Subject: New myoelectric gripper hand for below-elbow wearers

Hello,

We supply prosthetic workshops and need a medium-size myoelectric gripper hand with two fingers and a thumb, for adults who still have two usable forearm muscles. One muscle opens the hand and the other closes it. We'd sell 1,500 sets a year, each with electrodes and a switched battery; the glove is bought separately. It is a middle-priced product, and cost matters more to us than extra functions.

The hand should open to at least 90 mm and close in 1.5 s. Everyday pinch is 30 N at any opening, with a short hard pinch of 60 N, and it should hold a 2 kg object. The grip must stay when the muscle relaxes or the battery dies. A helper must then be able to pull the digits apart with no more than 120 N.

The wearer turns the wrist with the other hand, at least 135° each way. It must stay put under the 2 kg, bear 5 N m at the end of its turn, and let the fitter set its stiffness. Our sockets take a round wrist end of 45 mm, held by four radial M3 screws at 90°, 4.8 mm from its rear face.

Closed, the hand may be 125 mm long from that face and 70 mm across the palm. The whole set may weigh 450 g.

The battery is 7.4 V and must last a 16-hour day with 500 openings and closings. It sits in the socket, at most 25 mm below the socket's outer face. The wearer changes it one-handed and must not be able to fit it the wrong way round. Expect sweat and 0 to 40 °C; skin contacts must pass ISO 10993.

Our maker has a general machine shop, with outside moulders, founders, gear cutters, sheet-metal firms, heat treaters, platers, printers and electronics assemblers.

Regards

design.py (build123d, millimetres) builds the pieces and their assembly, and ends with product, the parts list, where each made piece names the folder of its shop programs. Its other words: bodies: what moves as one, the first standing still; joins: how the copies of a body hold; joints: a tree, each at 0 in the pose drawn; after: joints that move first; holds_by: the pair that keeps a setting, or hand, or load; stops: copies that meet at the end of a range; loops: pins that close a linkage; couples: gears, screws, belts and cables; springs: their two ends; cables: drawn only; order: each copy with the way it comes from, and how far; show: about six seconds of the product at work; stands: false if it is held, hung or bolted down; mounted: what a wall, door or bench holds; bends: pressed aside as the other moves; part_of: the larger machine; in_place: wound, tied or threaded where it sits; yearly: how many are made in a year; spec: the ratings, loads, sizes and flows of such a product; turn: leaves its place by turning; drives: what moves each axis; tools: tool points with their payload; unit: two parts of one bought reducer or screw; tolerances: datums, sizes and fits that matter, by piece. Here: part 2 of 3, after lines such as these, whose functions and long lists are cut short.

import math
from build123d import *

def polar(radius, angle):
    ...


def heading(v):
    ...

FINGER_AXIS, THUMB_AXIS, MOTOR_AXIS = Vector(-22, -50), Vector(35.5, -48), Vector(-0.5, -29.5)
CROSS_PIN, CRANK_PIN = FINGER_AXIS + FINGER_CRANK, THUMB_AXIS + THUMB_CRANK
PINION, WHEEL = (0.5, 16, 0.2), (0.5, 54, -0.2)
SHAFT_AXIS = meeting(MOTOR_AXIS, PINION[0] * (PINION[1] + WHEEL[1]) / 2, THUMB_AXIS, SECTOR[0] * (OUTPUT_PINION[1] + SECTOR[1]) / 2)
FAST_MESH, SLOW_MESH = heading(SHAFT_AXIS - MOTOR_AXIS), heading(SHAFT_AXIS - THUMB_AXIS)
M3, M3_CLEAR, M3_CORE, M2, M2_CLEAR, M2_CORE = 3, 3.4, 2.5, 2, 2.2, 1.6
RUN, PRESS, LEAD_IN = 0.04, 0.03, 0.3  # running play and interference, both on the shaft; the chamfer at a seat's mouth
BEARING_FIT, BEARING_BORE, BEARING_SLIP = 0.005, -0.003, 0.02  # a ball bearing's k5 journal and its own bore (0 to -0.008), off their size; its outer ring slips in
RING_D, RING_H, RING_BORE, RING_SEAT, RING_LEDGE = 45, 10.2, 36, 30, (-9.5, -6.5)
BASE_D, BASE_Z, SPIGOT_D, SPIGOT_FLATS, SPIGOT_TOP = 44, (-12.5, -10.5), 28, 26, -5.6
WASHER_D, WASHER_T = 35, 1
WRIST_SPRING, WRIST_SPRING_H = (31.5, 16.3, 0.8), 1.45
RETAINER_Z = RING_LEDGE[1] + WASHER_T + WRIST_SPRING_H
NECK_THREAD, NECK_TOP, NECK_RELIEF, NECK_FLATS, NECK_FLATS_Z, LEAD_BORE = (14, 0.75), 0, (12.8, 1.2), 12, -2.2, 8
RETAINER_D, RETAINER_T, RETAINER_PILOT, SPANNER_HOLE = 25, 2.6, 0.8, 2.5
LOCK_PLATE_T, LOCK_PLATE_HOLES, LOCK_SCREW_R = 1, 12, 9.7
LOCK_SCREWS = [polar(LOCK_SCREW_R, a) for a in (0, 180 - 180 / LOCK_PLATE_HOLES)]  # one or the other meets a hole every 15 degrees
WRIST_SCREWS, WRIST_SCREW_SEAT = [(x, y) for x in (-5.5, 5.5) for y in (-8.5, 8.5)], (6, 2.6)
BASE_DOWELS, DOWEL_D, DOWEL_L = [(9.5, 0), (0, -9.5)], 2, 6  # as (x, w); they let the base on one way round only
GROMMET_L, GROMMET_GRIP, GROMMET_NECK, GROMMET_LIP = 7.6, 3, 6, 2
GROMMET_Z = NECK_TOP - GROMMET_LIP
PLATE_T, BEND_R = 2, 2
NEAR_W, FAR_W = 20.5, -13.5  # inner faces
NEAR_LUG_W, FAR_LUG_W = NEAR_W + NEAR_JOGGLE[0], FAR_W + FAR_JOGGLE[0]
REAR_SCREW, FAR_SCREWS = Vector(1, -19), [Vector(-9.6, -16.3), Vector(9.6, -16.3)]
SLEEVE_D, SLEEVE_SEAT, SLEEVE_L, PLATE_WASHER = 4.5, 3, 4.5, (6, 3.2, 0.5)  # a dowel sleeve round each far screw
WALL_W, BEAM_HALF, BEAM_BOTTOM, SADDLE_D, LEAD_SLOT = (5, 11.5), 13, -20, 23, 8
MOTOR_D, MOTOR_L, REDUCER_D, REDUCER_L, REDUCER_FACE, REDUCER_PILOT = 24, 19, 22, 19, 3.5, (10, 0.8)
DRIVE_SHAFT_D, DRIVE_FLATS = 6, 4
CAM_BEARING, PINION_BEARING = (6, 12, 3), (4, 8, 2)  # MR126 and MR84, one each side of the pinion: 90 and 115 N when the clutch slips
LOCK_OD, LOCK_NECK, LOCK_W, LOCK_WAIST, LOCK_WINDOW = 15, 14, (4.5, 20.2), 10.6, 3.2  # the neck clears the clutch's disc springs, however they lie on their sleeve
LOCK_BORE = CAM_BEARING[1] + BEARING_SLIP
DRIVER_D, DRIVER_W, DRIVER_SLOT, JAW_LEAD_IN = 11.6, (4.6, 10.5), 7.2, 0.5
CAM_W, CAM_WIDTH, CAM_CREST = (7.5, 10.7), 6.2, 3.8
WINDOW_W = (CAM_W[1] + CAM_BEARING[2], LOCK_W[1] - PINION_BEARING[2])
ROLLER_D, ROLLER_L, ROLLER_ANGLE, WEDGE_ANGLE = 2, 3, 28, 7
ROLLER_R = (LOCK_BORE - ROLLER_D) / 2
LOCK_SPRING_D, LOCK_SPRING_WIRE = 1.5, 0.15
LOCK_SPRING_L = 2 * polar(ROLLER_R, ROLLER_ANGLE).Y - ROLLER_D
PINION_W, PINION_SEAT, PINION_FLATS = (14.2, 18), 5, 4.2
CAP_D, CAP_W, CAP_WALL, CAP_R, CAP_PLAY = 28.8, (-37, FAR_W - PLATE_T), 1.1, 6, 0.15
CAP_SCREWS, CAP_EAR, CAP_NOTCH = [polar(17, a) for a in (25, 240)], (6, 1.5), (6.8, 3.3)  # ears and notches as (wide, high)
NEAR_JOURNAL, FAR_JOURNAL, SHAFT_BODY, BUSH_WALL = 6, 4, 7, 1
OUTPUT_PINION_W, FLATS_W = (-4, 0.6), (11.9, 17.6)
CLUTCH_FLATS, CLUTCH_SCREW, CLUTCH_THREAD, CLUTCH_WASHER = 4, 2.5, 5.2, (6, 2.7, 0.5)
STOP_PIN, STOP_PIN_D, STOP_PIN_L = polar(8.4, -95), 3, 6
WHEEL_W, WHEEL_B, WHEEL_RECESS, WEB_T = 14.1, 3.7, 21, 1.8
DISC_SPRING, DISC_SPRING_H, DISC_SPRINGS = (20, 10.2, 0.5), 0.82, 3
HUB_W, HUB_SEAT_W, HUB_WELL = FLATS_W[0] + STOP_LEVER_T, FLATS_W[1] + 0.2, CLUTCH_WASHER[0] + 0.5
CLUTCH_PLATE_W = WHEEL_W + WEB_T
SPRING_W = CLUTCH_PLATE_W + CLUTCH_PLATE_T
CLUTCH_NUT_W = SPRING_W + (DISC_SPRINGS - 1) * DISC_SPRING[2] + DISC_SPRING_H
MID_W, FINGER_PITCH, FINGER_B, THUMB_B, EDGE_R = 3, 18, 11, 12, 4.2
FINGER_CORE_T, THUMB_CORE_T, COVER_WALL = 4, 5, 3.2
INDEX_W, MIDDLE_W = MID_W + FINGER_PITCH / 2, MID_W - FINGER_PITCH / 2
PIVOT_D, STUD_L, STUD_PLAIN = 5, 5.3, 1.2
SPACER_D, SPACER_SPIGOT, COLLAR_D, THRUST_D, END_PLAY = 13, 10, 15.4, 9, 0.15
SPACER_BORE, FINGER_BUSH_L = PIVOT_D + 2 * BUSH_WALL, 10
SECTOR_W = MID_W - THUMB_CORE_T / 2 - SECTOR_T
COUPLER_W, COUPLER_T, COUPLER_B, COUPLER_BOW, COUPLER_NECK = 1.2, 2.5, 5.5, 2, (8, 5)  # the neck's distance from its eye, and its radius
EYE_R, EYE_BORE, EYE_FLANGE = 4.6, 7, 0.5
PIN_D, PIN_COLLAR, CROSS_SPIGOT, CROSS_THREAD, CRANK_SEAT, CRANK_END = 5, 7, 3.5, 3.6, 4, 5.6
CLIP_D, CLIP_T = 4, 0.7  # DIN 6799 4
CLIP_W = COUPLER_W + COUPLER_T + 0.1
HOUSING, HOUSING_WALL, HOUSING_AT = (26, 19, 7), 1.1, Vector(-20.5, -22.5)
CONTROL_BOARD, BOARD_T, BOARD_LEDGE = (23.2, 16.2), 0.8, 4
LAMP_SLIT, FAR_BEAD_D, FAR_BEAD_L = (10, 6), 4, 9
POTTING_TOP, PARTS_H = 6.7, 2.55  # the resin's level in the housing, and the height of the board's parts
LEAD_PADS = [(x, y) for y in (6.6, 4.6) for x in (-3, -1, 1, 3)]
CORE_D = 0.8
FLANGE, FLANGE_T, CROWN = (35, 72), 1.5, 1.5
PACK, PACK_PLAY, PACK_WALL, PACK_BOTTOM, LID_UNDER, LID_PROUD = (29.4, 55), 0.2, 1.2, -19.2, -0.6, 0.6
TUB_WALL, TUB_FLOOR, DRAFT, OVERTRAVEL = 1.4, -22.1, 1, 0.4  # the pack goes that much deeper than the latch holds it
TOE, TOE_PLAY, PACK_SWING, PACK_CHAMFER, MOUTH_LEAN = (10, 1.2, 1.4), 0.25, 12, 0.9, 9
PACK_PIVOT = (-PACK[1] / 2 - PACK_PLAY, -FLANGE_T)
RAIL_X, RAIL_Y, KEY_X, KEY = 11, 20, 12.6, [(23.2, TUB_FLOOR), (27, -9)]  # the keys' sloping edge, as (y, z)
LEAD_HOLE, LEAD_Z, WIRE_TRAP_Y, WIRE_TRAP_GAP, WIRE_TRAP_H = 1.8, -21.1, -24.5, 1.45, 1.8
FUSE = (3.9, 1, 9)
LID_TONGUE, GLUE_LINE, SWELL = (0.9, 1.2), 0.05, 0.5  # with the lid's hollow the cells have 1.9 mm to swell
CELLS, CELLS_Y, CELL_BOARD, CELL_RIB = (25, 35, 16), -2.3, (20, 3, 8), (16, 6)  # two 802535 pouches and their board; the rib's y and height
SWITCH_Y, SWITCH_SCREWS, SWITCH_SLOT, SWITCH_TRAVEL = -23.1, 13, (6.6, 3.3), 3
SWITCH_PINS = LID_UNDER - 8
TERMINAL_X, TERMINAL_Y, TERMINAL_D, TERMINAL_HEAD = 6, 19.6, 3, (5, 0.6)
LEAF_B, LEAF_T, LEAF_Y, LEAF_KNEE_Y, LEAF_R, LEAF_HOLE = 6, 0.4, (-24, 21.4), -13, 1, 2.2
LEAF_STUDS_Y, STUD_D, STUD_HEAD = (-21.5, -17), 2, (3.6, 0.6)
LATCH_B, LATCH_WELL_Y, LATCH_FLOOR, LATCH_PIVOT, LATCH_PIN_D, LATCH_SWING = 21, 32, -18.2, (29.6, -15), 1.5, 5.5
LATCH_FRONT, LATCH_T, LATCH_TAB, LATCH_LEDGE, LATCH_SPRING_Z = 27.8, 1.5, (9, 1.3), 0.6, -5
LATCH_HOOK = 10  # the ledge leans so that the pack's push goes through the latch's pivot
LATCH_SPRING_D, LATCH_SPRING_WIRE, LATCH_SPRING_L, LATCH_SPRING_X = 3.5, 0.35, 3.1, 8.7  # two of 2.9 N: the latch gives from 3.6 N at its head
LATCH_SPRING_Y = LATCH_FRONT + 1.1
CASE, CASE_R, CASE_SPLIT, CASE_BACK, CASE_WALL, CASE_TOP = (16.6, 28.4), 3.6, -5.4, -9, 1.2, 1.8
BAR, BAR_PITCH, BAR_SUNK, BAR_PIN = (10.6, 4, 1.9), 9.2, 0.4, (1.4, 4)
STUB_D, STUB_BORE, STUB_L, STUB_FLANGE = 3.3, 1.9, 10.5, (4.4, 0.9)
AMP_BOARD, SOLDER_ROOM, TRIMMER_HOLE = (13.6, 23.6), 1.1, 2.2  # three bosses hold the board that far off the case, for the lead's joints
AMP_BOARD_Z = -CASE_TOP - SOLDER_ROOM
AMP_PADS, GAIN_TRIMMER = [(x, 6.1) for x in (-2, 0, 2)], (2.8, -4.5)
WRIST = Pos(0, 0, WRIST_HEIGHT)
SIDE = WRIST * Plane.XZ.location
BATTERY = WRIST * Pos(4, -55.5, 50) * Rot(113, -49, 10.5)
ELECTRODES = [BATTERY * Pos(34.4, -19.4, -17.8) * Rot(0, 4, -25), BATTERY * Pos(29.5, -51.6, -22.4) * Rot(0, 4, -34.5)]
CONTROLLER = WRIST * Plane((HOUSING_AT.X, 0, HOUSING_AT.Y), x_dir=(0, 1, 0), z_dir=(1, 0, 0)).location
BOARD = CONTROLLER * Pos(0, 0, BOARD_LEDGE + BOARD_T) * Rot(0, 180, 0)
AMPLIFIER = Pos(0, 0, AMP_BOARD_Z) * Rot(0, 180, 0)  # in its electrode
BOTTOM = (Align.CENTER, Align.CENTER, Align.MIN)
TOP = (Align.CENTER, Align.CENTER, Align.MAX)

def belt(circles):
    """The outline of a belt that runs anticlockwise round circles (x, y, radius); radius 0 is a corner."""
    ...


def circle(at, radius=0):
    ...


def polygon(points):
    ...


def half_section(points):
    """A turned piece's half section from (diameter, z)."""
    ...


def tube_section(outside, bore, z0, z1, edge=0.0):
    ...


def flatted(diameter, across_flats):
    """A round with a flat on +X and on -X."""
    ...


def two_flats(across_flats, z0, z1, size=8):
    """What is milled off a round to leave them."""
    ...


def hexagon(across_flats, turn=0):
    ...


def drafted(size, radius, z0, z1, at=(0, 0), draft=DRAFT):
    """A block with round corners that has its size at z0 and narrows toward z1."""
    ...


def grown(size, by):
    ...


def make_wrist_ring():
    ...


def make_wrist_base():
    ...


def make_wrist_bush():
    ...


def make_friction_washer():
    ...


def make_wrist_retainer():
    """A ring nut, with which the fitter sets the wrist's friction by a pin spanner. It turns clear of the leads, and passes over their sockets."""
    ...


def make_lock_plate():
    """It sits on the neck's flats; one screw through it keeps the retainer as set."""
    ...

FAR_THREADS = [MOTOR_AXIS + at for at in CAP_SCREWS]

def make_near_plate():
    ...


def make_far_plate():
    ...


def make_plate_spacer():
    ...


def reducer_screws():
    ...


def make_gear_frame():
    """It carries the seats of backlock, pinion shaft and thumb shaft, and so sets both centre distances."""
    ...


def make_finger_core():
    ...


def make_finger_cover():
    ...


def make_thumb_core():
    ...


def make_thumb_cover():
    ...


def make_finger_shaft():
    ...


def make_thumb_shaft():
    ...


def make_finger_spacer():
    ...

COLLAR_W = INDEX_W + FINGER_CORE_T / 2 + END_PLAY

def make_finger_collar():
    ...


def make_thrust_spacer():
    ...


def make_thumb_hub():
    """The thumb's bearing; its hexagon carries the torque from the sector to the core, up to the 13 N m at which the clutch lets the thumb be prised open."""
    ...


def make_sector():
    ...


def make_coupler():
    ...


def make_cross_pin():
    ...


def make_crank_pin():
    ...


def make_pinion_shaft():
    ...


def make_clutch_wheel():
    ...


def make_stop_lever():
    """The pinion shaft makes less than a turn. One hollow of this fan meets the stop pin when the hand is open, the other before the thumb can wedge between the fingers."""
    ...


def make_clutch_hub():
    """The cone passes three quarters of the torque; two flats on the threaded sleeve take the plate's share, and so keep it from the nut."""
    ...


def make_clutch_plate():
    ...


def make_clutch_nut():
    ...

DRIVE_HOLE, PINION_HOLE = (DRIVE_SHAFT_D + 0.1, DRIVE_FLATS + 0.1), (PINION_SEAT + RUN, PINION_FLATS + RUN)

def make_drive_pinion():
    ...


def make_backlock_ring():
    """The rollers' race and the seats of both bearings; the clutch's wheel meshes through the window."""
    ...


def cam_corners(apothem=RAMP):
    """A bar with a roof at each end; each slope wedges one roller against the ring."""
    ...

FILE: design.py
def ramp_contacts():
    """Where the rollers bear on the ramps; these are gauged there."""
    spots = [polar(ROLLER_R, a + s * ROLLER_ANGLE) - polar(ROLLER_D / 2, a + s * (ROLLER_ANGLE - WEDGE_ANGLE)) for a in (90, 270) for s in (-1, 1)]
    return [[at.X, at.Y, sum(CAM_W) / 2] for at in spots]


def cam_section(blank=9.6):
    journal, end = CAM_BEARING[0] + BEARING_FIT, PINION_BEARING[0] + BEARING_FIT
    return [(0, CAM_W[0]), (blank, CAM_W[0]), (blank, CAM_W[1]), (journal, CAM_W[1]), (journal, PINION_W[0] - 0.3), (journal - 0.4, PINION_W[0]), (PINION_SEAT, PINION_W[0]),
            (PINION_SEAT, WINDOW_W[1] - 0.2), (PINION_SEAT - 0.3, WINDOW_W[1]), (end, WINDOW_W[1]), (end, LOCK_W[1] - 0.3), (end - 0.6, LOCK_W[1]), (0, LOCK_W[1])]


def make_backlock_cam():
    with BuildPart() as cam:
        revolve(half_section(cam_section()), Axis.Z)
        with BuildSketch(Plane.XY.offset(CAM_W[0])):
            Circle(LOCK_BORE / 2)
            Polygon(*cam_corners(), align=None, mode=Mode.SUBTRACT)
        extrude(amount=CAM_W[1] - CAM_W[0], mode=Mode.SUBTRACT)
        add(two_flats(PINION_FLATS, PINION_W[0], LOCK_W[1]), mode=Mode.SUBTRACT)
    return cam.part


def make_backlock_driver():
    """Its two jaws stand 0.25 clear of the wedged rollers; they push these free, then drive the cam."""
    half, floor, top = DRIVER_SLOT / 2, CAM_W[0] - 0.1, DRIVER_W[1]
    with BuildPart() as driver:
        revolve(tube_section(DRIVER_D, DRIVE_FLATS, *DRIVER_W, LEAD_IN), Axis.Z)
        with BuildSketch(Plane.XZ):
            Polygon((0, floor), (half, floor), (half, top - JAW_LEAD_IN), (half + JAW_LEAD_IN, top), (0, top), align=None)
            mirror(about=Plane.YZ)
        extrude(amount=DRIVER_D, both=True, mode=Mode.SUBTRACT)
        extrude(flatted(*DRIVE_HOLE), top, mode=Mode.SUBTRACT)
    return driver.part


def coil(outside, wire, length):
    with BuildPart() as spring:
        revolve(tube_section(outside, outside - 2 * wire, 0, length), Axis.Z)
    return spring.part


def make_backlock_spring():
    return coil(LOCK_SPRING_D, LOCK_SPRING_WIRE, LOCK_SPRING_L)


# ---------------------------------------------------------------- motor cap and controller
def cap_body(inset=0.0):
    deep, radius = CAP_W[1] - CAP_W[0], CAP_D / 2 - inset
    with BuildPart() as body:
        with Locations((0, 0, inset)):
            Cone(radius - (deep - inset) * math.tan(math.radians(DRAFT)), radius, deep - inset, align=BOTTOM)
        fillet(body.edges().sort_by(Axis.Z)[0], CAP_R - inset)
    return body.part


def cap_notches():
    """The rim passes over the far plate's two screws."""
    deep, (wide, high) = CAP_W[1] - CAP_W[0], CAP_NOTCH
    with BuildPart() as notches:
        with Locations(*(Rot(0, 0, heading(at - MOTOR_AXIS)) for at in FAR_SCREWS)):
            add(drafted((6, wide), 0.3, deep, deep - high, (CAP_D / 2 - 1, 0), draft=5))
    return notches.part


def make_motor_cap():
    deep, rib, (wide, high) = CAP_W[1] - CAP_W[0], MOTOR_D / 2 + CAP_PLAY, CAP_EAR
    with BuildPart() as cap:
        add(cap_body())
        # Two ears are screwed to the far plate
        with BuildSketch(Plane.XY.offset(deep)):
            for at in CAP_SCREWS:
                add(belt([(0, 0, wide), circle(at, wide / 2)]))
            with Locations(*CAP_SCREWS):
                Circle(M2_CLEAR / 2, mode=Mode.SUBTRACT)
        extrude(amount=-high)
        add(cap_body(CAP_WALL), mode=Mode.SUBTRACT)
        add(cap_notches(), mode=Mode.SUBTRACT)
        # Six ribs stand just clear of the motor's can, which so takes a knock from the side
        with BuildPart(mode=Mode.PRIVATE) as ribs:
            for turn in range(0, 360, 60):
                with BuildSketch(Plane.XZ.rotated((0, 0, turn))):
                    Polygon((rib, 1), (CAP_D / 2, 1), (CAP_D / 2, 9), (rib + 0.5, 9), (rib, 7.5), align=None)
                extrude(amount=0.5, both=True)
            add(cap_body(CAP_WALL / 2), mode=Mode.INTERSECT)
        add(ribs.part)
    return cap.part


def housing_body(inset=0.0):
    with BuildPart() as body:
        add(drafted(grown(HOUSING, -inset), 1.8 - inset, HOUSING[2], inset))
        fillet(body.edges().group_by(Axis.Z)[0], 1.5 - inset)
    return body.part


def make_controller_housing():
    wide, high, deep = HOUSING
    with BuildPart() as housing:
        add(housing_body())
        add(housing_body(HOUSING_WALL), mode=Mode.SUBTRACT)
        # Ledges for the board
        for x in (-1, 1):
            add(drafted((2.4, 1.2), 0.3, HOUSING_WALL - 0.3, BOARD_LEDGE, (x * (wide / 2 - HOUSING_WALL - 0.4), 0)))
            add(drafted((1.2, 2.4), 0.3, HOUSING_WALL - 0.3, BOARD_LEDGE, (x * 7, x * (high / 2 - HOUSING_WALL - 0.4))))
        # A slit for the lamp, and a notch in the rim
        add(drafted((1.1, 3), 0.4, -0.1, HOUSING_WALL + 0.2, (-LAMP_SLIT[0], LAMP_SLIT[1])), mode=Mode.SUBTRACT)
        add(drafted((2.6, 3), 0.3, deep, deep - 2.2, (-wide / 2 + 3.2, -high / 2)), mode=Mode.SUBTRACT)
    return housing.part


def make_controller_board():
    with BuildPart() as board:
        with BuildSketch():
            RectangleRounded(*CONTROL_BOARD, 1)
        extrude(amount=BOARD_T)
    return board.part


def make_controller_potting():
    """Clear resin fills the housing, seals the lamp's slit and buries the solder side with its wires."""
    with BuildPart() as potting:
        add(housing_body(HOUSING_WALL))
        split(bisect_by=Plane.XY.offset(POTTING_TOP), keep=Keep.BOTTOM)
        add(make_controller_housing(), mode=Mode.SUBTRACT)
        with BuildSketch(Plane.XY.offset(BOARD_LEDGE - PARTS_H)):
            RectangleRounded(*CONTROL_BOARD, 1)
        extrude(amount=PARTS_H + BOARD_T, mode=Mode.SUBTRACT)
    return potting.part


def make_silicone_bed():
    """Silicone that is pressed in between housing, base and near plate, with a bead round the wrist edge and down the far side; in the wrist's coordinates."""
    front, inner, near = HOUSING_AT.X, -BEAM_HALF, 0.05 - NEAR_W
    edge, under = -HOUSING[0] / 2, BASE_Z[0]
    rows = [(under, front + 2.5, -7, -4), (under - 4, front + 1.2, -10, -4.5), (under - 10, front + 1.2, -13.5, -8), (under - 18, front + 2.2, -15.5, -12)]
    with BuildPart() as bed:
        loft([Pos(0, 0, z) * belt([(back - 0.5, -WALL_W[1] - 0.5, 0.5), (out + 1.5, edge, 1.5), (out + 4 + (toe - out) / 8, edge - 1.6, 4), (toe + 1, near + 1.2, 1.2), (back - 0.5, near + 0.5, 0.5)])
              for z, out, toe, back in rows])
        with BuildPart() as bead:
            with Locations((front - 0.6, 0, under)):
                Box(inner - front + 0.6, HOUSING[0] + 0.8, 2, align=(Align.MIN, Align.CENTER, Align.MAX))
            fillet(bead.edges().filter_by(Axis.Z).group_by(Axis.X)[0], 3)
            fillet(bead.edges().group_by(Axis.Z)[0].sort_by(Axis.X)[0], 1.2)
        with BuildPart() as far_bead:
            with Locations((front + FAR_BEAD_D / 2 - 0.2, 0.2 - edge, under)):
                Cylinder(FAR_BEAD_D / 2, FAR_BEAD_L, align=TOP)
            fillet(far_bead.edges().group_by(Axis.Z)[0], FAR_BEAD_D / 2 - 0.2)
        add(WRIST.inverse() * CONTROLLER * housing_body(), mode=Mode.SUBTRACT)
        with Locations((inner - 1, 0, under - 1)):
            Box(3, LEAD_SLOT + 1, 4, align=TOP, mode=Mode.SUBTRACT)
    return bed.part


# ---------------------------------------------------------------- battery
def crowned(lift):
    """All that lies under the curve of the forearm, raised by lift."""
    radius = (FLANGE[0] ** 2 / 4 + CROWN**2) / (2 * CROWN)
    with BuildPart() as below:
        with Locations((0, 0, CROWN + lift - radius)):
            Cylinder(radius, 2 * FLANGE[1], rotation=(90, 0, 0))
    return below.part


def frame_pocket(wall=0.0):
    """The tub's room with the well for the latch, or, with a wall, its outside."""
    top, lean = (-FLANGE_T if wall else CROWN + 0.5), math.tan(math.radians(DRAFT))
    more = wall + top * lean
    with BuildPart() as pocket:
        add(drafted(grown(PACK, PACK_PLAY + more), 1 + wall, top, TUB_FLOOR - wall))
        add(drafted(grown((LATCH_B + 0.6, 10), more + 0.1), 0.6 + wall, top, LATCH_FLOOR - wall, (0, LATCH_WELL_Y - 5)))
    return pocket.part


def toe_window(reach):
    """Through the tub's end, under the flange; a side core forms it."""
    wide, high, lean = TOE[0] + 0.8, TOE[2] + TOE_PLAY, reach * math.tan(math.radians(DRAFT))
    corners = lambda y, more: [(x * (wide / 2 + more), y, z) for x, z in ((-1, -FLANGE_T), (1, -FLANGE_T), (1, -FLANGE_T - high - more), (-1, -FLANGE_T - high - more))]
    with BuildPart() as window:
        loft([polygon(corners(PACK_PIVOT[0] + 0.1, 0)), polygon(corners(PACK_PIVOT[0] - reach, lean))], ruled=True)
    return window.part


def leaf_studs():
    return [(x * TERMINAL_X, y, TUB_FLOOR) for x in (-1, 1) for y in LEAF_STUDS_Y]


def frame_moulding():
    """As it leaves the mould, with its studs not yet staked."""
    y, z = PACK_PIVOT
    with BuildPart() as frame:
        add(drafted(FLANGE, 2, -FLANGE_T, CROWN + 0.5))
        add(crowned(0), mode=Mode.INTERSECT)
        add(frame_pocket(TUB_WALL))
        add(frame_pocket(), mode=Mode.SUBTRACT)
        add(toe_window(TUB_WALL + 0.5), mode=Mode.SUBTRACT)
        # The mouth leans back over the toe, to let the pack swing
        lean = (CROWN + 1 - z) * math.tan(math.radians(MOUTH_LEAN))
        for back, high, wider in ((-0.05, z, -0.2), (lean, CROWN + 1, 0)):
            with BuildSketch(Plane((0, y + 2 - back, high))):
                RectangleRounded(PACK[0] + 2 * PACK_PLAY + wider, 4, 1)
        loft(ruled=True, mode=Mode.SUBTRACT)
        for x in (-1, 1):
            # Rails that stop the pack, and two ribs that grip the lead
            add(drafted((1.2, 2 * RAIL_Y), 0.4, TUB_FLOOR - 0.1, PACK_BOTTOM - OVERTRAVEL, (x * RAIL_X, 0)))
            add(drafted((1.2, 3), 0.4, TUB_FLOOR - 0.1, TUB_FLOOR + WIRE_TRAP_H, (x * (WIRE_TRAP_GAP + 1.2) / 2, WIRE_TRAP_Y)))
            # Keys under the pack's sloping end: turned end for end, it stops 9 mm proud
            loft([polygon([(x * KEY_X + side * half, edge, high) for side, edge in ((-1, front), (1, front), (1, PACK[1] / 2 + 0.6), (-1, PACK[1] / 2 + 0.6))])
                  for (front, high), half in zip(KEY, (0.65, 0.45))], ruled=True)
        with Locations(*leaf_studs()):
            Cylinder(STUD_D / 2, LEAF_T + STUD_HEAD[1] * (STUD_HEAD[0] / STUD_D) ** 2, align=BOTTOM)
    return frame.part


def frame_blank():
    with BuildPart() as frame:
        add(frame_moulding())
        with Locations((0, *LATCH_PIVOT)):
            Cylinder(LATCH_PIN_D / 2, FLANGE[0], rotation=(0, 90, 0), mode=Mode.SUBTRACT)
        with Locations((0, PACK_PIVOT[0] - 0.3, LEAD_Z)):
            Cylinder(LEAD_HOLE / 2, 2 * TUB_WALL, rotation=(90, 0, 0), mode=Mode.SUBTRACT)
    return frame.part


def make_battery_frame():
    """It is bonded into the socket by its flange. Its back is shut: leaves and solder joints lie inside, and the lead is sealed in its hole."""
    with BuildPart() as frame:
        add(frame_blank())
        with Locations(*((x, y, z + LEAF_T) for x, y, z in leaf_studs())):
            Cylinder(STUD_D, 3, align=BOTTOM, mode=Mode.SUBTRACT)
            Cylinder(STUD_HEAD[0] / 2, STUD_HEAD[1], align=BOTTOM)
    return frame.part


def pack_level(z, inset=0.0, radius=0.9):
    """The tray's outline at that height."""
    side, end = (inset + (LID_UNDER - z) * math.tan(math.radians(angle)) for angle in (DRAFT, PACK_SWING))
    with BuildSketch(Plane((0, (side - end) / 2, z))) as level:
        RectangleRounded(PACK[0] - 2 * side, PACK[1] - side - end, radius)
    return level.sketch


def pack_room():
    with BuildPart() as room:
        loft([pack_level(z, PACK_WALL, 0.5) for z in (LID_UNDER, PACK_BOTTOM + PACK_WALL)], ruled=True)
    return room.part


def toe_block(z1, draft):
    return drafted((TOE[0], 2 * TOE[1]), 0.5, PACK_PIVOT[1], z1, (0, -PACK[1] / 2), draft)


def make_battery_tray():
    with BuildPart() as tray:
        loft([pack_level(LID_UNDER), pack_level(PACK_BOTTOM + PACK_CHAMFER), pack_level(PACK_BOTTOM, PACK_CHAMFER, 0.3)], ruled=True)
        add(toe_block(PACK_PIVOT[1] - TOE[2], draft=8))
        add(pack_room(), mode=Mode.SUBTRACT)
        with Locations(*((x * TERMINAL_X, TERMINAL_Y, PACK_BOTTOM) for x in (-1, 1))):
            Cone(2.6, 2.5, 2.8, align=BOTTOM)
            Cylinder(TERMINAL_D / 2, 2.8, align=BOTTOM, mode=Mode.SUBTRACT)
        # A rib keeps the cells off the terminals
        add(drafted((7, 1.1), 0.4, PACK_BOTTOM + 1, PACK_BOTTOM + CELL_RIB[1], (0, CELL_RIB[0])))
    return tray.part


SWITCH_SCREW_Z = CROWN + LID_PROUD - 0.4


def ledge(y):
    return LATCH_LEDGE + (y - PACK[1] / 2) * math.tan(math.radians(LATCH_HOOK))


def lid_hollow():
    return drafted(grown(CELLS, -0.5), 2, LID_UNDER, LID_UNDER + SWELL, (0, CELLS_Y), draft=45)


def make_battery_lid():
    with BuildPart() as lid:
        add(drafted(PACK, 0.9, LID_UNDER, CROWN + 1))
        add(crowned(LID_PROUD), mode=Mode.INTERSECT)
        # A tongue, cemented into the tray and broken only at the switch, and a hollow over the cells
        (wide, high), inset = LID_TONGUE, PACK_WALL + GLUE_LINE
        with BuildPart():
            loft([pack_level(z, inset, 0.5) for z in (LID_UNDER, LID_UNDER - high)], ruled=True)
            add(drafted((PACK[0] - 2 * (inset + wide), PACK[1] - 2 * (inset + wide) - 0.4), 0.5, LID_UNDER - high, LID_UNDER, (0, -0.2)), mode=Mode.SUBTRACT)
            add(drafted((SWITCH_SCREWS + 6, 8), 0.5, LID_UNDER - high, LID_UNDER, (0, SWITCH_Y)), mode=Mode.SUBTRACT)
        add(lid_hollow(), mode=Mode.SUBTRACT)
        with BuildSketch(Plane.YZ):
            inner, outer = (PACK[1] / 2 + y * (LATCH_TAB[1] + 0.2) for y in (-1, 1))
            Polygon((inner, ledge(inner)), (outer, ledge(outer)), (outer, 2 * CROWN), (inner, 2 * CROWN), align=None)
        extrude(amount=LATCH_TAB[0] / 2 + 0.4, both=True, mode=Mode.SUBTRACT)
        with Locations((0, SWITCH_Y, 0)):
            Box(*SWITCH_SLOT, 6, mode=Mode.SUBTRACT)
        for x in (-1, 1):
            with Locations((x * SWITCH_SCREWS / 2, SWITCH_Y, SWITCH_SCREW_Z)):
                CounterSinkHole(M2_CLEAR / 2, 1.9, 3, 90)
                Cylinder(1.9, 1, align=BOTTOM, mode=Mode.SUBTRACT)
    return lid.part


def latch_profile(inset=0.0):
    """Across the lever: tail, pivot boss, stem and the ribbed head, as (y, z)."""
    (y, z), front, back = LATCH_PIVOT, LATCH_FRONT, LATCH_FRONT + LATCH_T
    tail = LATCH_WELL_Y + 0.1 + (z - 2.6) * math.tan(math.radians(DRAFT))
    corners = [(front + 0.3, z - 1, 0.3), (y + 0.3, z - 2.3, 0.3), (tail - 0.3, z - 2.3, 0.3), (y + 1.3, z + 1.3, 0.5), (back + 1, z + 3.6, -1), (back + 0.6, -1.6, -0.6),
               (back + 0.7, 0.1, 0.45), (back + 0.65, 0.8, 0.5), (back - 0.3, 1.05, -0.3), (front + 0.45, 0.75, 0.45)]
    return belt([(a, b, r - inset) for a, b, r in corners])


def make_battery_latch():
    with BuildPart() as latch:
        for side in (-1, 1):
            loft([Plane.YZ * latch_profile(), Plane.YZ.offset(side * LATCH_B / 2) * latch_profile(0.11)], ruled=True)
        # The tab over the pack's ledge lies under the lid's face; the pack's sloping end pushes it aside
        tip, root, top = LATCH_FRONT - LATCH_TAB[1], LATCH_FRONT + 0.8, LATCH_LEDGE + 1.35
        with BuildSketch(Plane.YZ):
            Polygon((tip, ledge(tip) + 0.05), (root, ledge(root) + 0.05), (root, top), (LATCH_FRONT, top), (tip, ledge(tip) + 0.95), align=None)
        extrude(amount=LATCH_TAB[0] / 2, both=True, taper=0.6)
        # A seat for each spring, open to the end
        with Locations(*((x * (LATCH_SPRING_X + 0.5), LATCH_SPRING_Y + 1, LATCH_SPRING_Z) for x in (-1, 1))):
            Box(LATCH_SPRING_D + 1.2, 2, LATCH_SPRING_D + 0.2, mode=Mode.SUBTRACT)
        with Locations(*(Pos(0, *LATCH_PIVOT) * Rot(0, 90 * side, 0) for side in (-1, 1))):
            Cone(LATCH_PIN_D / 2 + 0.05, LATCH_PIN_D / 2 + 0.15, LATCH_B / 2, align=BOTTOM, mode=Mode.SUBTRACT)
    return latch.part


def make_latch_spring():
    return coil(LATCH_SPRING_D, LATCH_SPRING_WIRE, LATCH_SPRING_L)


def terminal_section():
    head, high = TERMINAL_HEAD
    return [(0, -high), (head - 0.6, -high), (head, 0.3 - high), (head, 0), (TERMINAL_D + PRESS, 0), (TERMINAL_D + PRESS, 3.8), (TERMINAL_D - 0.6, 4.4), (0, 4.4)]


def make_battery_terminal():
    with BuildPart() as terminal:
        revolve(half_section(terminal_section()), Axis.Z)
    return terminal.part


LEAF_ARM = LEAF_Y[1] - LEAF_KNEE_Y
LEAF_RISE = math.degrees(math.asin((PACK_BOTTOM - TERMINAL_HEAD[1] - TUB_FLOOR - LEAF_T) / LEAF_ARM))


def make_contact_leaf():
    """Contact and ejector: free, its tip stands 6 mm higher. z = 0 is the tub's floor; y as in the frame."""
    tip = Vector(LEAF_KNEE_Y, LEAF_T / 2) + polar(LEAF_ARM, LEAF_RISE)
    with BuildPart() as leaf:
        with BuildSketch(Plane.YZ):
            with BuildLine():
                FilletPolyline((LEAF_Y[0], LEAF_T / 2), (LEAF_KNEE_Y, LEAF_T / 2), tip, radius=LEAF_R + LEAF_T / 2)
            trace(line_width=LEAF_T)
        extrude(amount=LEAF_B / 2, both=True)
        with Locations(*((0, y, 0) for y in LEAF_STUDS_Y)):
            Hole(LEAF_HOLE / 2, 1)
    return leaf.part


# ---------------------------------------------------------------- electrodes
def bar_places():
    return [(0, k * BAR_PITCH) for k in (-1, 0, 1)]


def case_room():
    return drafted(grown(CASE, -CASE_WALL), CASE_R - CASE_WALL, CASE_SPLIT, -CASE_TOP)


def back_room():
    return drafted(grown(CASE, -CASE_WALL), CASE_R - CASE_WALL, CASE_SPLIT, CASE_BACK + CASE_WALL)


def stub_seats():
    with BuildPart() as seats:
        with Locations(*((0, y * CASE[1] / 2, CASE_SPLIT) for y in (-1, 1))):
            Cylinder(STUB_D / 2 + 0.02, 2 * CASE_WALL + 0.4, rotation=(90, 0, 0))
    return seats.part


def make_electrode_case():
    with BuildPart() as case:
        add(drafted(CASE, CASE_R, CASE_SPLIT, 0))
        fillet(case.edges().group_by(Axis.Z)[-1], 1)
        # Two troughs leave each bar on a step of its own
        with Locations(*((0, y * BAR_PITCH / 2, 3.4) for y in (-1, 1))):
            Cylinder(4, CASE[0] + 2, rotation=(0, 90, 0), mode=Mode.SUBTRACT)
        add(case_room(), mode=Mode.SUBTRACT)
        add(stub_seats(), mode=Mode.SUBTRACT)
        with BuildSketch():
            with Locations(*bar_places()):
                SlotOverall(BAR[0] + 0.1, BAR[1] + 0.1)
        extrude(amount=-BAR_SUNK, mode=Mode.SUBTRACT)
        with Locations(*((x, y, -CASE_TOP + 0.1) for x, y in bar_places())):
            Cylinder(1.8, -CASE_TOP + 0.1 - AMP_BOARD_Z, align=TOP)
            Hole(BAR_PIN[0] / 2 + 0.05, 2)
    return case.part


def make_electrode_back():
    with BuildPart() as back:
        add(drafted(CASE, CASE_R, CASE_SPLIT, CASE_BACK))
        fillet(back.edges().group_by(Axis.Z)[0], 1.2)
        add(back_room(), mode=Mode.SUBTRACT)
        add(stub_seats(), mode=Mode.SUBTRACT)
        # Four ribs locate it in the case; the gain trimmer is set through the hole, which a plug then shuts
        for x, y in ((x, y * BAR_PITCH) for x in (-1, 1) for y in (-1, 1)):
            add(drafted((1.8, 1.2), 0.3, CASE_BACK + CASE_WALL - 0.1, CASE_SPLIT, (x * (CASE[0] / 2 - CASE_WALL - 0.3), y)))
            add(drafted((1, 1), 0.3, CASE_SPLIT, CASE_SPLIT + 1, (x * (CASE[0] / 2 - CASE_WALL - 0.6), y)))
        with Locations((-GAIN_TRIMMER[0], GAIN_TRIMMER[1], CASE_BACK)):
            Cylinder(TRIMMER_HOLE / 2, CASE_WALL, align=BOTTOM, mode=Mode.SUBTRACT)
    return back.part


def make_contact_bar():
    with BuildPart() as bar:
        with BuildSketch():
            SlotOverall(*BAR[:2])
        extrude(amount=BAR[2])
        fillet(bar.edges().group_by(Axis.Z)[-1], 1.2)
        Cylinder(BAR_PIN[0] / 2, BAR_PIN[1], align=TOP)
    return bar.part


def stub_section(bore):
    """z = 0 is the case's inner wall."""
    flange, thick = STUB_FLANGE
    return half_section([(bore, -thick), (flange, -thick), (flange, 0), (STUB_D, 0), (STUB_D, CASE_WALL + STUB_L), (bore, CASE_WALL + STUB_L)])


def make_electrode_stub():
    """The lead's end of the electrode; its bore is filled with sealant round the cores."""
    with BuildPart() as stub:
        revolve(stub_section(STUB_BORE), Axis.Z)
    return stub.part


def make_electrode_arm():
    """The other end hangs in the socket by a solid arm."""
    with BuildPart() as arm:
        revolve(stub_section(0), Axis.Z)
    return arm.part


def make_electrode_board():
    with BuildPart() as board:
        with BuildSketch():
            RectangleRounded(*AMP_BOARD, 1.5)
            with Locations(*bar_places()):
                Circle(BAR_PIN[0] / 2 + 0.1, mode=Mode.SUBTRACT)
        extrude(amount=BOARD_T)
    return board.part


# ---------------------------------------------------------------- bought parts
def turned(points):
    with BuildPart() as part:
        revolve(half_section(points), Axis.Z)
    return part.part


def cross_recess(width):
    with BuildPart() as recess:
        for plane in (Plane.XZ, Plane.YZ):
            with BuildSketch(plane):
                Polygon((-width / 2, 0), (-width / 8, -width / 2), (width / 8, -width / 2), (width / 2, 0), align=None)
            extrude(amount=width / 9, both=True)
    return recess.part


def pan_screw(d, length, head, high, point=0.35):
    """ISO 7045, and the tapping screw of the same head."""
    with BuildPart() as screw:
        with BuildSketch(Plane.XZ):
            with BuildLine():
                Polyline((0.28 * head, high), (0, high), (0, -length), (d / 2 - min(point, 0.9), -length), (d / 2, point - length), (d / 2, 0), (head / 2, 0), (head / 2, 0.45 * high))
                RadiusArc((head / 2, 0.45 * high), (0.28 * head, high), -0.3 * head)
            make_face()
        revolve(axis=Axis.Z)
        with Locations((0, 0, high)):
            add(cross_recess(0.52 * head), mode=Mode.SUBTRACT)
    return screw.part


def button_screw(d, length, head, high, key):
    """ISO 7380."""
    with BuildPart() as screw:
        with BuildSketch(Plane.XZ):
            with BuildLine():
                Polyline((0.2 * head, high), (0, high), (0, -length), (d / 2 - 0.3, -length), (d / 2, 0.3 - length), (d / 2, 0), (head / 2, 0), (head / 2, 0.15 * high))
                RadiusArc((head / 2, 0.15 * high), (0.2 * head, high), -0.55 * head)
            make_face()
        revolve(axis=Axis.Z)
        extrude(Pos(0, 0, high) * polygon(hexagon(key)), 1, dir=(0, 0, -1), mode=Mode.SUBTRACT)
    return screw.part


def countersunk_screw(length):
    """ISO 7046 M2."""
    with BuildPart() as screw:
        revolve(half_section([(0, -length), (1.6, -length), (M2, 0.2 - length), (M2, -0.9), (3.8, 0), (0, 0)]), Axis.Z)
        add(cross_recess(2), mode=Mode.SUBTRACT)
    return screw.part


def hex_nut(d, across_flats, high, dome=0):
    with BuildPart() as nut:
        extrude(polygon(hexagon(across_flats)), high)
        corners = across_flats * 1.16
        revolve(half_section([(0, 0), (across_flats, 0), (corners, 0.3), (corners, high - 0.3), (across_flats, high), (0, high)]), Axis.Z, mode=Mode.INTERSECT)
        if dome:
            with BuildSketch(Plane.XZ):
                with BuildLine():
                    Polyline((0, dome), (0, high), (2.6, high), (2.6, dome - 2.6))
                    RadiusArc((2.6, dome - 2.6), (0, dome), -2.6)
                make_face()
            revolve(axis=Axis.Z)
        Cylinder(d / 2, 3.6 if dome else high, align=BOTTOM, mode=Mode.SUBTRACT)
    return nut.part


def e_clip():
    with BuildPart() as clip:
        with BuildSketch():
            Circle(4.5)
            Circle(CLIP_D / 2, mode=Mode.SUBTRACT)
            Polygon((0, -1.67), (1.6, -1.67), (5, -2.9), (5, 2.9), (1.6, 1.67), (0, 1.67), align=None, mode=Mode.SUBTRACT)
            with PolarLocations(2, 2, 125, 220):
                Circle(1.2, mode=Mode.SUBTRACT)
        extrude(amount=CLIP_T)
    return clip.part


def dowel(d, length):
    edge = d / 10
    return turned([(0, 0), (d - 2 * edge, 0), (d, edge), (d, length - edge), (d - 2 * edge, length), (0, length)])


def flat_washer(outside, bore, thick):
    return turned([(bore, 0), (outside, 0), (outside, thick), (bore, thick)])


def disc_spring(size, high):
    """As fitted, standing on its outer edge."""
    outside, bore, thick = size
    return turned([(outside, 0), (outside, thick), (bore, high), (bore, high - thick)])


def bearing_rings(bore, outside, wide):
    inner, outer = bore + 0.27 * (outside - bore), outside - 0.3 * (outside - bore)
    return flat_washer(inner, bore + BEARING_BORE, wide), turned([(outer, 0), (outside, 0), (outside, wide), (outer, wide), (outer, wide - 0.3), (inner + 0.1, wide - 0.3), (inner + 0.1, 0.3), (outer, 0.3)])

def dowel_sleeve():
    """It springs open in frame and plate, and so has no play."""
    return turned([(SLEEVE_D - 1, 0), (SLEEVE_D - 0.5, 0), (SLEEVE_D, 0.3), (SLEEVE_D, SLEEVE_L - 0.3), (SLEEVE_D - 0.5, SLEEVE_L), (SLEEVE_D - 1, SLEEVE_L)])


def trimmer_plug():
    """z = 0 is under its head."""
    stem = TRIMMER_HOLE + 0.2
    return turned([(0, -0.5), (3.2, -0.5), (3.8, 0), (stem, 0), (stem, CASE_WALL + 0.3), (stem - 0.6, CASE_WALL + 0.8), (0, CASE_WALL + 0.8)])


def flanged_bush(bore, length, flange=BUSH_WALL):
    """z = 0 is under the flange."""
    outside = bore + 2 * BUSH_WALL
    return turned([(bore, -flange), (outside + 2, -flange), (outside + 2, 0), (outside + PRESS, 0), (outside + PRESS, length - 0.3), (outside - 0.5, length), (bore, length)])


BUNDLE_R = CORE_D / 2 / math.sin(math.pi / len(LEAD_PADS))


def lead_grommet():
    """Grips the bundle of leads; a pull on them draws its shoulder, at z = 0, against the lip in the base's neck."""
    bore, outside, low = 2 * BUNDLE_R + CORE_D, LEAD_BORE + 0.3, -GROMMET_L
    return turned([(bore, -GROMMET_GRIP), (outside - 3, low), (outside - 1, low), (outside, low + 1), (outside, 0), (GROMMET_NECK, 0), (GROMMET_NECK, GROMMET_LIP + 0.5), (bore, GROMMET_LIP + 0.5)])


MOTOR_FRONT = REDUCER_FACE - REDUCER_L
MOTOR_BACK = MOTOR_FRONT - MOTOR_L
MOTOR_TABS = [polar(MOTOR_D / 2 + 0.6, a) for a in (148, 154)]


def motor_stator():
    with BuildPart() as stator:
        revolve(half_section([(2.1, MOTOR_BACK - 1), (6, MOTOR_BACK - 1), (6, MOTOR_BACK), (MOTOR_D - 2.4, MOTOR_BACK), (MOTOR_D, MOTOR_BACK + 1.2), (MOTOR_D, MOTOR_FRONT), (2.1, MOTOR_FRONT),
                              (2.1, MOTOR_FRONT - 1.5), (17, MOTOR_FRONT - 1.5), (17, MOTOR_BACK + 1.5), (2.1, MOTOR_BACK + 1.5)]), Axis.Z)
        for tab in MOTOR_TABS:
            with Locations(Pos(tab.X, tab.Y, MOTOR_BACK + 9) * Rot(0, 0, heading(tab)) * Pos(-0.4, 0, 0)):
                Box(1.2, 0.9, 1.5, align=TOP)
    return stator.part


def motor_rotor():
    return turned([(0, MOTOR_BACK - 0.8), (2, MOTOR_BACK - 0.8), (2, MOTOR_BACK + 1.7), (5, MOTOR_BACK + 1.7), (5, MOTOR_BACK + 4.5), (16.4, MOTOR_BACK + 4.5), (16.4, MOTOR_FRONT - 1.7),
                   (2, MOTOR_FRONT - 1.7), (2, MOTOR_FRONT + 0.5), (4, MOTOR_FRONT + 0.5), (4, MOTOR_FRONT + 4), (0, MOTOR_FRONT + 4)])


def reducer_case():
    face, (pilot, proud) = REDUCER_FACE, REDUCER_PILOT
    with BuildPart() as case:
        revolve(half_section([(18, MOTOR_FRONT), (REDUCER_D, MOTOR_FRONT), (REDUCER_D, face - 0.3), (REDUCER_D - 0.6, face), (pilot - RUN, face), (pilot - RUN, face + proud),
                              (DRIVE_SHAFT_D + 0.06, face + proud), (DRIVE_SHAFT_D + 0.06, face - 5.5), (18, face - 5.5)]), Axis.Z)
        with Locations(*(p + Vector(0, 0, face) for p in reducer_screws())):
            Cylinder(M2 / 2, 4.5, align=TOP, mode=Mode.SUBTRACT)
    return case.part


def reducer_carrier():
    end, shaft = CAM_W[0] - 0.15, DRIVE_SHAFT_D - 0.03
    with BuildPart() as carrier:
        stages = [p for z in (MOTOR_FRONT + 0.3 + 4.4 * k for k in range(3)) for p in ((17.6, z), (17.6, z + 3), (14, z + 3), (14, z + 4.3))]
        revolve(half_section([(0, MOTOR_FRONT + 4.2), (4.2, MOTOR_FRONT + 4.2), (4.2, MOTOR_FRONT + 0.3), *stages, (shaft, stages[-1][1]), (shaft, end - LEAD_IN), (shaft - 2 * LEAD_IN, end), (0, end)]), Axis.Z)
        add(two_flats(DRIVE_FLATS, DRIVER_W[0], end), mode=Mode.SUBTRACT)
    return carrier.part


def switch_body():
    with BuildPart() as body:
        Box(SWITCH_SCREWS + 4.5, 5.4, 1, align=TOP)
        Box(10, 5.4, 5.5, align=TOP)
        with GridLocations(3, 1, 3, 1):
            Box(0.5, 1.4, 8, align=TOP)
        Box(8.4, 3.6, 3, align=TOP, mode=Mode.SUBTRACT)
        with GridLocations(SWITCH_SCREWS, 1, 2, 1):
            Hole(M2 / 2, 1)
    return body.part


def switch_slider():
    with BuildPart() as slider:
        with Locations((0, 0, -0.1)):
            Box(8.4 - SWITCH_TRAVEL, 3.5, 2.85, align=TOP)
            Box(3, 2.9, 4.8, align=BOTTOM)
    return slider.part


def cell_pack():
    with BuildPart() as cells:
        with Locations((0, 0, 0), (0, 0, CELLS[2] / 2)):
            Box(*CELLS[:2], CELLS[2] / 2, align=BOTTOM)
        fillet(cells.edges().filter_by(Axis.Y), 1.5)
        with Locations((0, (CELLS[1] + CELL_BOARD[1]) / 2, CELLS[2] - 1.5)):
            Box(*CELL_BOARD, align=TOP)
    return cells.part


def plug_halves(socket, plug):
    """An overmoulded in-line plug: (diameter, distance from the joint) along the socket and the plug."""
    nose = [(0, -5), (3.5, -5), (3.5, 0)]
    return turned([*nose, *((d, -z) for d, z in socket), (0, -socket[-1][1])]), turned([*nose, *plug, (0, plug[-1][1])])


def side(at, w=0.0, turn=0.0):
    return SIDE * Pos(at.X, at.Y, w) * Rot(0, 0, turn)


FLIP = Rot(180, 0, 0)
ORIGIN = Vector(0, 0)
PLUGS = [((-54, 29.5, -15), 14), ((-46.3, 41, -2), 23), ((-25.5, 46.5, -16), -101)]  # the joint of each in-line plug, and its lean
SMALL_PLUG, LARGE_PLUG, POWER_PLUG = (BATTERY * Pos(at) * Rot(0, 0, lean) * Rot(-90, 0, 0) for at, lean in PLUGS)
SMALL_SHAPE = ([(5.4, 0), (6.8, 1.2), (6.8, 12), (6.2, 13)], [(4.4, 0), (4.4, 3), (5.6, 3.2), (5.6, 10), (4.2, 10.5)])
LARGE_SHAPE = ([(9.8, 0), (10.4, 0.4), (10.4, 2.2), (9.6, 2.5), (9.8, 3), (9.4, 7.5), (6, 10), (5, 19)], [(9.8, 0), (10.6, 0.4), (10.4, 4.5), (7, 9), (6.4, 15), (4.4, 19.5)])
POWER_SHAPE = ([(5, 0), (6.2, 0.6), (6, 7), (5.2, 7.5), (4.2, 17)], [(4.4, 0), (4.4, 1), (7, 1.6), (7.4, 6), (6.2, 7), (6.2, 11), (4.4, 15)])

if __name__ == "__main__":
    finger_core, finger_cover = make_finger_core(), make_finger_cover()
    nut, cap_nut, clip = hex_nut(M3, 5.5, 2.4), hex_nut(M3, 5.5, 2.4, dome=6), e_clip()
    wrist_screw, far_screw, reducer_screw = pan_screw(M3, 10, 5.6, 2.4), pan_screw(M3, 10, 5.6, 2.4), pan_screw(M2, 12, 4, 1.6, 0.24)
    eye_bush, finger_bush = flanged_bush(PIN_D, COUPLER_T, EYE_FLANGE), flanged_bush(PIVOT_D, FINGER_BUSH_L - BUSH_WALL)
    base_dowel, sleeve, plate_washer, clutch_spring = dowel(DOWEL_D, DOWEL_L), dowel_sleeve(), flat_washer(*PLATE_WASHER), disc_spring(DISC_SPRING, DISC_SPRING_H)
    cam_bearing, pinion_bearing = bearing_rings(*CAM_BEARING), bearing_rings(*PINION_BEARING)
    roller, lock_spring, cap_screw = dowel(ROLLER_D, ROLLER_L), make_backlock_spring(), pan_screw(M2, 4, 4, 1.6, 0.24)
    leaf, terminal, latch_spring, switch_screw = make_contact_leaf(), make_battery_terminal(), make_latch_spring(), countersunk_screw(4)
    case, back, bar, stub, amp_board = make_electrode_case(), make_electrode_back(), make_contact_bar(), make_electrode_stub(), make_electrode_board()
    arm, plug, stub_y = make_electrode_arm(), trimmer_plug(), CASE[1] / 2 - CASE_WALL - 0.05
    small, large, power = (plug_halves(*shape) for shape in (SMALL_SHAPE, LARGE_SHAPE, POWER_SHAPE))
    lock, shaft = side(MOTOR_AXIS, 0, FAST_MESH), side(SHAFT_AXIS, 0, SLOW_MESH)
    roller_middle = CAM_W[0] + ROLLER_L / 2 + 0.05
    assembly = Compound(children=[
        WRIST * make_wrist_ring(),  # Wrist ring-1
        WRIST * make_wrist_base(),  # Wrist base-1
        WRIST * Pos(0, 0, BASE_Z[1]) * make_wrist_bush(),  # Wrist bush-1
        WRIST * Pos(0, 0, RING_LEDGE[1]) * make_friction_washer(),  # Friction washer-1
        WRIST * Pos(0, 0, RING_LEDGE[1] + WASHER_T) * disc_spring(WRIST_SPRING, WRIST_SPRING_H),  # Wrist spring-1
        WRIST * Pos(0, 0, RETAINER_Z) * make_wrist_retainer(),  # Wrist retainer-1
        WRIST * Pos(0, 0, RETAINER_Z + RETAINER_T) * make_lock_plate(),  # Lock plate-1
        WRIST * Pos(LOCK_SCREWS[0]) * Pos(0, 0, RETAINER_Z + RETAINER_T + LOCK_PLATE_T) * pan_screw(M2, 3, 4, 1.6, 0.24),  # Lock screw-1
        *[WRIST * Pos(x, y, SPIGOT_TOP - WRIST_SCREW_SEAT[1]) * wrist_screw for x, y in WRIST_SCREWS],  # Wrist screw
        *[WRIST * Pos(x, -w, BASE_Z[0] - DOWEL_L / 2) * base_dowel for x, w in BASE_DOWELS],  # Base dowel
        WRIST * Pos(0, 0, GROMMET_Z) * lead_grommet(),  # Lead grommet-1
        SIDE * make_gear_frame(),  # Gear frame-1
        side(ORIGIN, NEAR_W) * make_near_plate(),  # Near plate-1
        side(ORIGIN, FAR_W - PLATE_T) * make_far_plate(),  # Far plate-1
        side(REAR_SCREW, WALL_W[1]) * make_plate_spacer(),  # Plate spacer-1
        side(REAR_SCREW, NEAR_W + PLATE_T + PLATE_WASHER[2], 20) * pan_screw(M3, 16, 5.6, 2.4),  # Near plate screw-1
        *[side(at, FAR_W - PLATE_T - PLATE_WASHER[2]) * FLIP * far_screw for at in FAR_SCREWS],  # Far plate screw
        *[place * plate_washer for place in (side(REAR_SCREW, NEAR_W + PLATE_T), *(side(at, FAR_W - PLATE_T) * FLIP for at in FAR_SCREWS))],  # Plate washer
        *[side(at, FAR_W + SLEEVE_SEAT - SLEEVE_L) * sleeve for at in FAR_SCREWS],  # Dowel sleeve
        side(FINGER_AXIS, FAR_W) * make_finger_shaft(),  # Finger shaft-1
        side(THUMB_AXIS, FAR_LUG_W) * make_thumb_shaft(),  # Thumb shaft-1
        *[side(at, w + PLATE_T, 15) * nut for at, w in ((FINGER_AXIS, NEAR_W), (THUMB_AXIS, NEAR_LUG_W))],  # Pivot nut
        *[side(at, w - PLATE_T) * FLIP * nut for at, w in ((FINGER_AXIS, FAR_W), (THUMB_AXIS, FAR_LUG_W))],  # Pivot nut
        side(FINGER_AXIS, COLLAR_W) * make_finger_collar(),  # Finger collar-1
        side(FINGER_AXIS, FAR_W) * make_thrust_spacer(),  # Thrust spacer-1
        side(FINGER_AXIS, MID_W) * make_finger_spacer(),  # Finger spacer-1
        *[side(FINGER_AXIS, MID_W) * end * Pos(0, 0, -(FINGER_PITCH + FINGER_CORE_T) / 2) * finger_bush for end in (Pos(), FLIP)],  # Finger bush
        *[side(FINGER_AXIS, w) * finger_core for w in (INDEX_W, MIDDLE_W)],  # Finger core
        *[side(FINGER_AXIS, w) * finger_cover for w in (INDEX_W, MIDDLE_W)],  # Finger cover
        side(CROSS_PIN) * make_cross_pin(),  # Cross pin-1
        side(CROSS_PIN, INDEX_W + FINGER_CORE_T / 2) * cap_nut,  # Cap nut-1
        side(CROSS_PIN, MIDDLE_W - FINGER_CORE_T / 2) * FLIP * cap_nut,  # Cap nut-2
        side(THUMB_AXIS, MID_W) * make_thumb_core(),  # Thumb core-1
        side(THUMB_AXIS, MID_W) * make_thumb_cover(),  # Thumb cover-1
        side(THUMB_AXIS, FAR_LUG_W + END_PLAY) * make_thumb_hub(),  # Thumb hub-1
        side(THUMB_AXIS, SECTOR_W, SLOW_MESH) * make_sector(),  # Sector gear-1
        side(CRANK_PIN) * make_crank_pin(),  # Crank pin-1
        side(CROSS_PIN, COUPLER_W, heading(CRANK_PIN - CROSS_PIN)) * make_coupler(),  # Coupler-1
        *[side(at, COUPLER_W) * eye_bush for at in (CROSS_PIN, CRANK_PIN)],  # Coupler bush
        *[side(at, CLIP_W, way) * clip for at, way in ((CROSS_PIN, 150), (CRANK_PIN, -90))],  # Pin clip
        shaft * make_pinion_shaft(),  # Pinion shaft-1
        side(SHAFT_AXIS, WALL_W[0]) * flanged_bush(NEAR_JOURNAL, 6),  # Near bush-1
        side(SHAFT_AXIS, FAR_W) * FLIP * flanged_bush(FAR_JOURNAL, PLATE_T),  # Far bush-1
        side(SHAFT_AXIS + STOP_PIN, HUB_W - STOP_PIN_L) * dowel(STOP_PIN_D + PRESS, STOP_PIN_L),  # Stop pin-1
        shaft * Pos(0, 0, FLATS_W[0]) * make_stop_lever(),  # Stop lever-1
        shaft * make_clutch_hub(),  # Clutch hub-1
        side(SHAFT_AXIS, WHEEL_W, FAST_MESH + 180 / WHEEL[1]) * make_clutch_wheel(),  # Clutch wheel-1
        shaft * Pos(0, 0, CLUTCH_PLATE_W) * make_clutch_plate(),  # Clutch plate-1
        *[shaft * Pos(0, 0, SPRING_W + k * DISC_SPRING[2]) * clutch_spring for k in range(DISC_SPRINGS)],  # Disc spring
        shaft * Pos(0, 0, CLUTCH_NUT_W) * make_clutch_nut(),  # Clutch nut-1
        shaft * Pos(0, 0, HUB_SEAT_W) * flat_washer(*CLUTCH_WASHER),  # Clutch washer-1
        shaft * Pos(0, 0, HUB_SEAT_W + CLUTCH_WASHER[2]) * button_screw(CLUTCH_SCREW, 5, 4.7, 1.4, 1.5),  # Clutch screw-1
        lock * Pos(0, 0, PINION_W[0]) * make_drive_pinion(),  # Drive pinion-1
        lock * make_backlock_ring(),  # Backlock ring-1
        lock * make_backlock_cam(),  # Backlock cam-1
        lock * make_backlock_driver(),  # Backlock driver-1
        *[lock * Pos(polar(ROLLER_R, a + s * ROLLER_ANGLE)) * Pos(0, 0, roller_middle - ROLLER_L / 2) * roller for a in (90, 270) for s in (-1, 1)],  # Backlock roller
        *[lock * Pos(-LOCK_SPRING_L / 2, s * (CAM_CREST + LOCK_SPRING_D / 2), roller_middle) * Rot(0, 90, 0) * lock_spring for s in (1, -1)],  # Backlock spring
        lock * Pos(0, 0, CAM_W[1]) * cam_bearing[0],  # Bearing inner ring-1
        lock * Pos(0, 0, CAM_W[1]) * cam_bearing[1],  # Bearing outer ring-1
        lock * Pos(0, 0, WINDOW_W[1]) * pinion_bearing[0],  # Pinion bearing inner ring-1
        lock * Pos(0, 0, WINDOW_W[1]) * pinion_bearing[1],  # Pinion bearing outer ring-1
        side(MOTOR_AXIS) * reducer_case(),  # Reducer case-1
        lock * reducer_carrier(),  # Reducer carrier-1
        side(MOTOR_AXIS) * motor_stator(),  # Motor stator-1
        side(MOTOR_AXIS) * motor_rotor(),  # Motor rotor-1
        *[side(MOTOR_AXIS + p, WALL_W[1]) * reducer_screw for p in reducer_screws()],  # Reducer screw
        side(MOTOR_AXIS, CAP_W[0]) * make_motor_cap(),  # Motor cap-1
        *[side(at, CAP_W[1] - CAP_EAR[1]) * FLIP * cap_screw for at in FAR_THREADS],  # Motor cap screw
        CONTROLLER * make_controller_housing(),  # Controller housing-1
        BOARD * make_controller_board(),  # Controller board-1
        CONTROLLER * make_controller_potting(),  # Controller potting-1
        WRIST * make_silicone_bed(),  # Silicone bed-1
        BATTERY * make_battery_frame(),  # Battery frame-1
        *[BATTERY * Pos(x * TERMINAL_X, 0, TUB_FLOOR) * leaf for x in (-1, 1)],  # Contact leaf
        BATTERY * make_battery_latch(),  # Battery latch-1
        BATTERY * Pos(-12, *LATCH_PIVOT) * Rot(0, 90, 0) * dowel(LATCH_PIN_D + 0.015, 24),  # Latch pin-1
        *[BATTERY * Pos(x * LATCH_SPRING_X, LATCH_SPRING_Y, LATCH_SPRING_Z) * Rot(-90, 0, 0) * latch_spring for x in (-1, 1)],  # Latch spring
        BATTERY * make_battery_tray(),  # Battery tray-1
        BATTERY * make_battery_lid(),  # Battery lid-1
        *[BATTERY * Pos(x * TERMINAL_X, TERMINAL_Y, PACK_BOTTOM) * terminal for x in (-1, 1)],  # Battery terminal
        BATTERY * Pos(0, CELLS_Y, PACK_BOTTOM + PACK_WALL) * cell_pack(),  # Battery cells-1
        BATTERY * Pos(-3, SWITCH_Y, SWITCH_PINS) * Box(*FUSE, align=TOP),  # Fuse-1
        BATTERY * Pos(0, SWITCH_Y, LID_UNDER) * switch_body(),  # Switch body-1
        BATTERY * Pos(-SWITCH_TRAVEL / 2, SWITCH_Y, LID_UNDER) * switch_slider(),  # Switch slider-1
        *[BATTERY * Pos(x * SWITCH_SCREWS / 2, SWITCH_Y, SWITCH_SCREW_Z) * switch_screw for x in (-1, 1)],  # Switch screw
        *[place * case for place in ELECTRODES],  # Electrode case
        *[place * back for place in ELECTRODES],  # Electrode back
        *[place * AMPLIFIER * amp_board for place in ELECTRODES],  # Electrode board
        *[place * Pos(x, y, -BAR_SUNK) * bar for place in ELECTRODES for x, y in bar_places()],  # Contact bar
        *[place * Pos(0, stub_y, CASE_SPLIT) * Rot(-90, 0, 0) * stub for place in ELECTRODES],  # Electrode stub
        *[place * Pos(0, -stub_y, CASE_SPLIT) * Rot(90, 0, 0) * arm for place in ELECTRODES],  # Electrode arm
        *[place * Pos(-GAIN_TRIMMER[0], GAIN_TRIMMER[1], CASE_BACK) * plug for place in ELECTRODES],  # Trimmer plug
        SMALL_PLUG * small[0],  # Opening lead socket-1
        SMALL_PLUG * small[1],  # Opening lead plug-1
        LARGE_PLUG * large[0],  # Closing lead socket-1
        LARGE_PLUG * large[1],  # Closing lead plug-1
        POWER_PLUG * power[0],  # Power socket-1
        POWER_PLUG * power[1],  # Power plug-1
    ])


# ---------------------------------------------------------------- leads
# The way of each lead in the battery's plane, from the wrist to its plug, and from there to electrode or battery frame
OPENING_IN = [(-41.5, -47.5, -21), (-47.5, -27, -21), (-50, -4, -18)]
OPENING_OUT = [(-59.5, 51.5, -15), (-63.5, 66.5, -15), (-65, 73, -14.5), (-64.5, 77.5, -9.5), (-62, 72, -4.5), (-57.5, 53.5, -4), (-53.5, 38, -5.5), (-49, 30, -11), (-40, 28, -21),
               (-23, 26.5, -25.5), (-3.5, 30.5, -26), (15.5, 35, -26), (26, 37, -26), (39, 29.5, -25.5), (47.5, 16, -25.5)]
CLOSING_IN = [(-38.5, -48, -20), (-35, -28, -16), (-33, -4.5, -9)]
CLOSING_OUT = [(-53, 66, -2), (-46, 66.5, -2), (-36.5, 55, -2), (-25.5, 38.5, -3), (-22.5, 27, -7), (-26.5, 12.5, -14), (-28, 0, -23), (-22.5, -6, -31), (-12.5, -0.5, -33),
               (-0.5, 14.5, -33), (14.5, 22, -31), (32.5, 28, -30), (45.5, 23.5, -30), (54, 10.5, -28), (52.5, -6, -26), (51.5, -20, -26.5)]
POWER_IN = [(-39.5, -47, -24.5), (-37.5, -24.5, -24.5), (-39, -1, -24), (-45.5, 16.5, -25), (-52, 32, -21), (-53, 43, -18), (-49, 49.5, -16)]
POWER_OUT = [(-5, 38, -20), (-9, 31, -28), (-15, 17.5, -29.5), (-24, 4, -27.5), (-31, -9.5, -26), (-31, -23, -26), (-22, -33, -24), (-11, -35.5, -22), (-3, -34.5, LEAD_Z),
             *((0, WIRE_TRAP_Y + y, LEAD_Z) for y in (-6, -3, 1.5))]
PINK, WHITE, RED, BLACK = "#e08aa6 plastic", "#f4eef0 plastic", "#c0281e plastic", "black plastic"


def point(place, *at):
    return list((place * Pos(*at)).position)
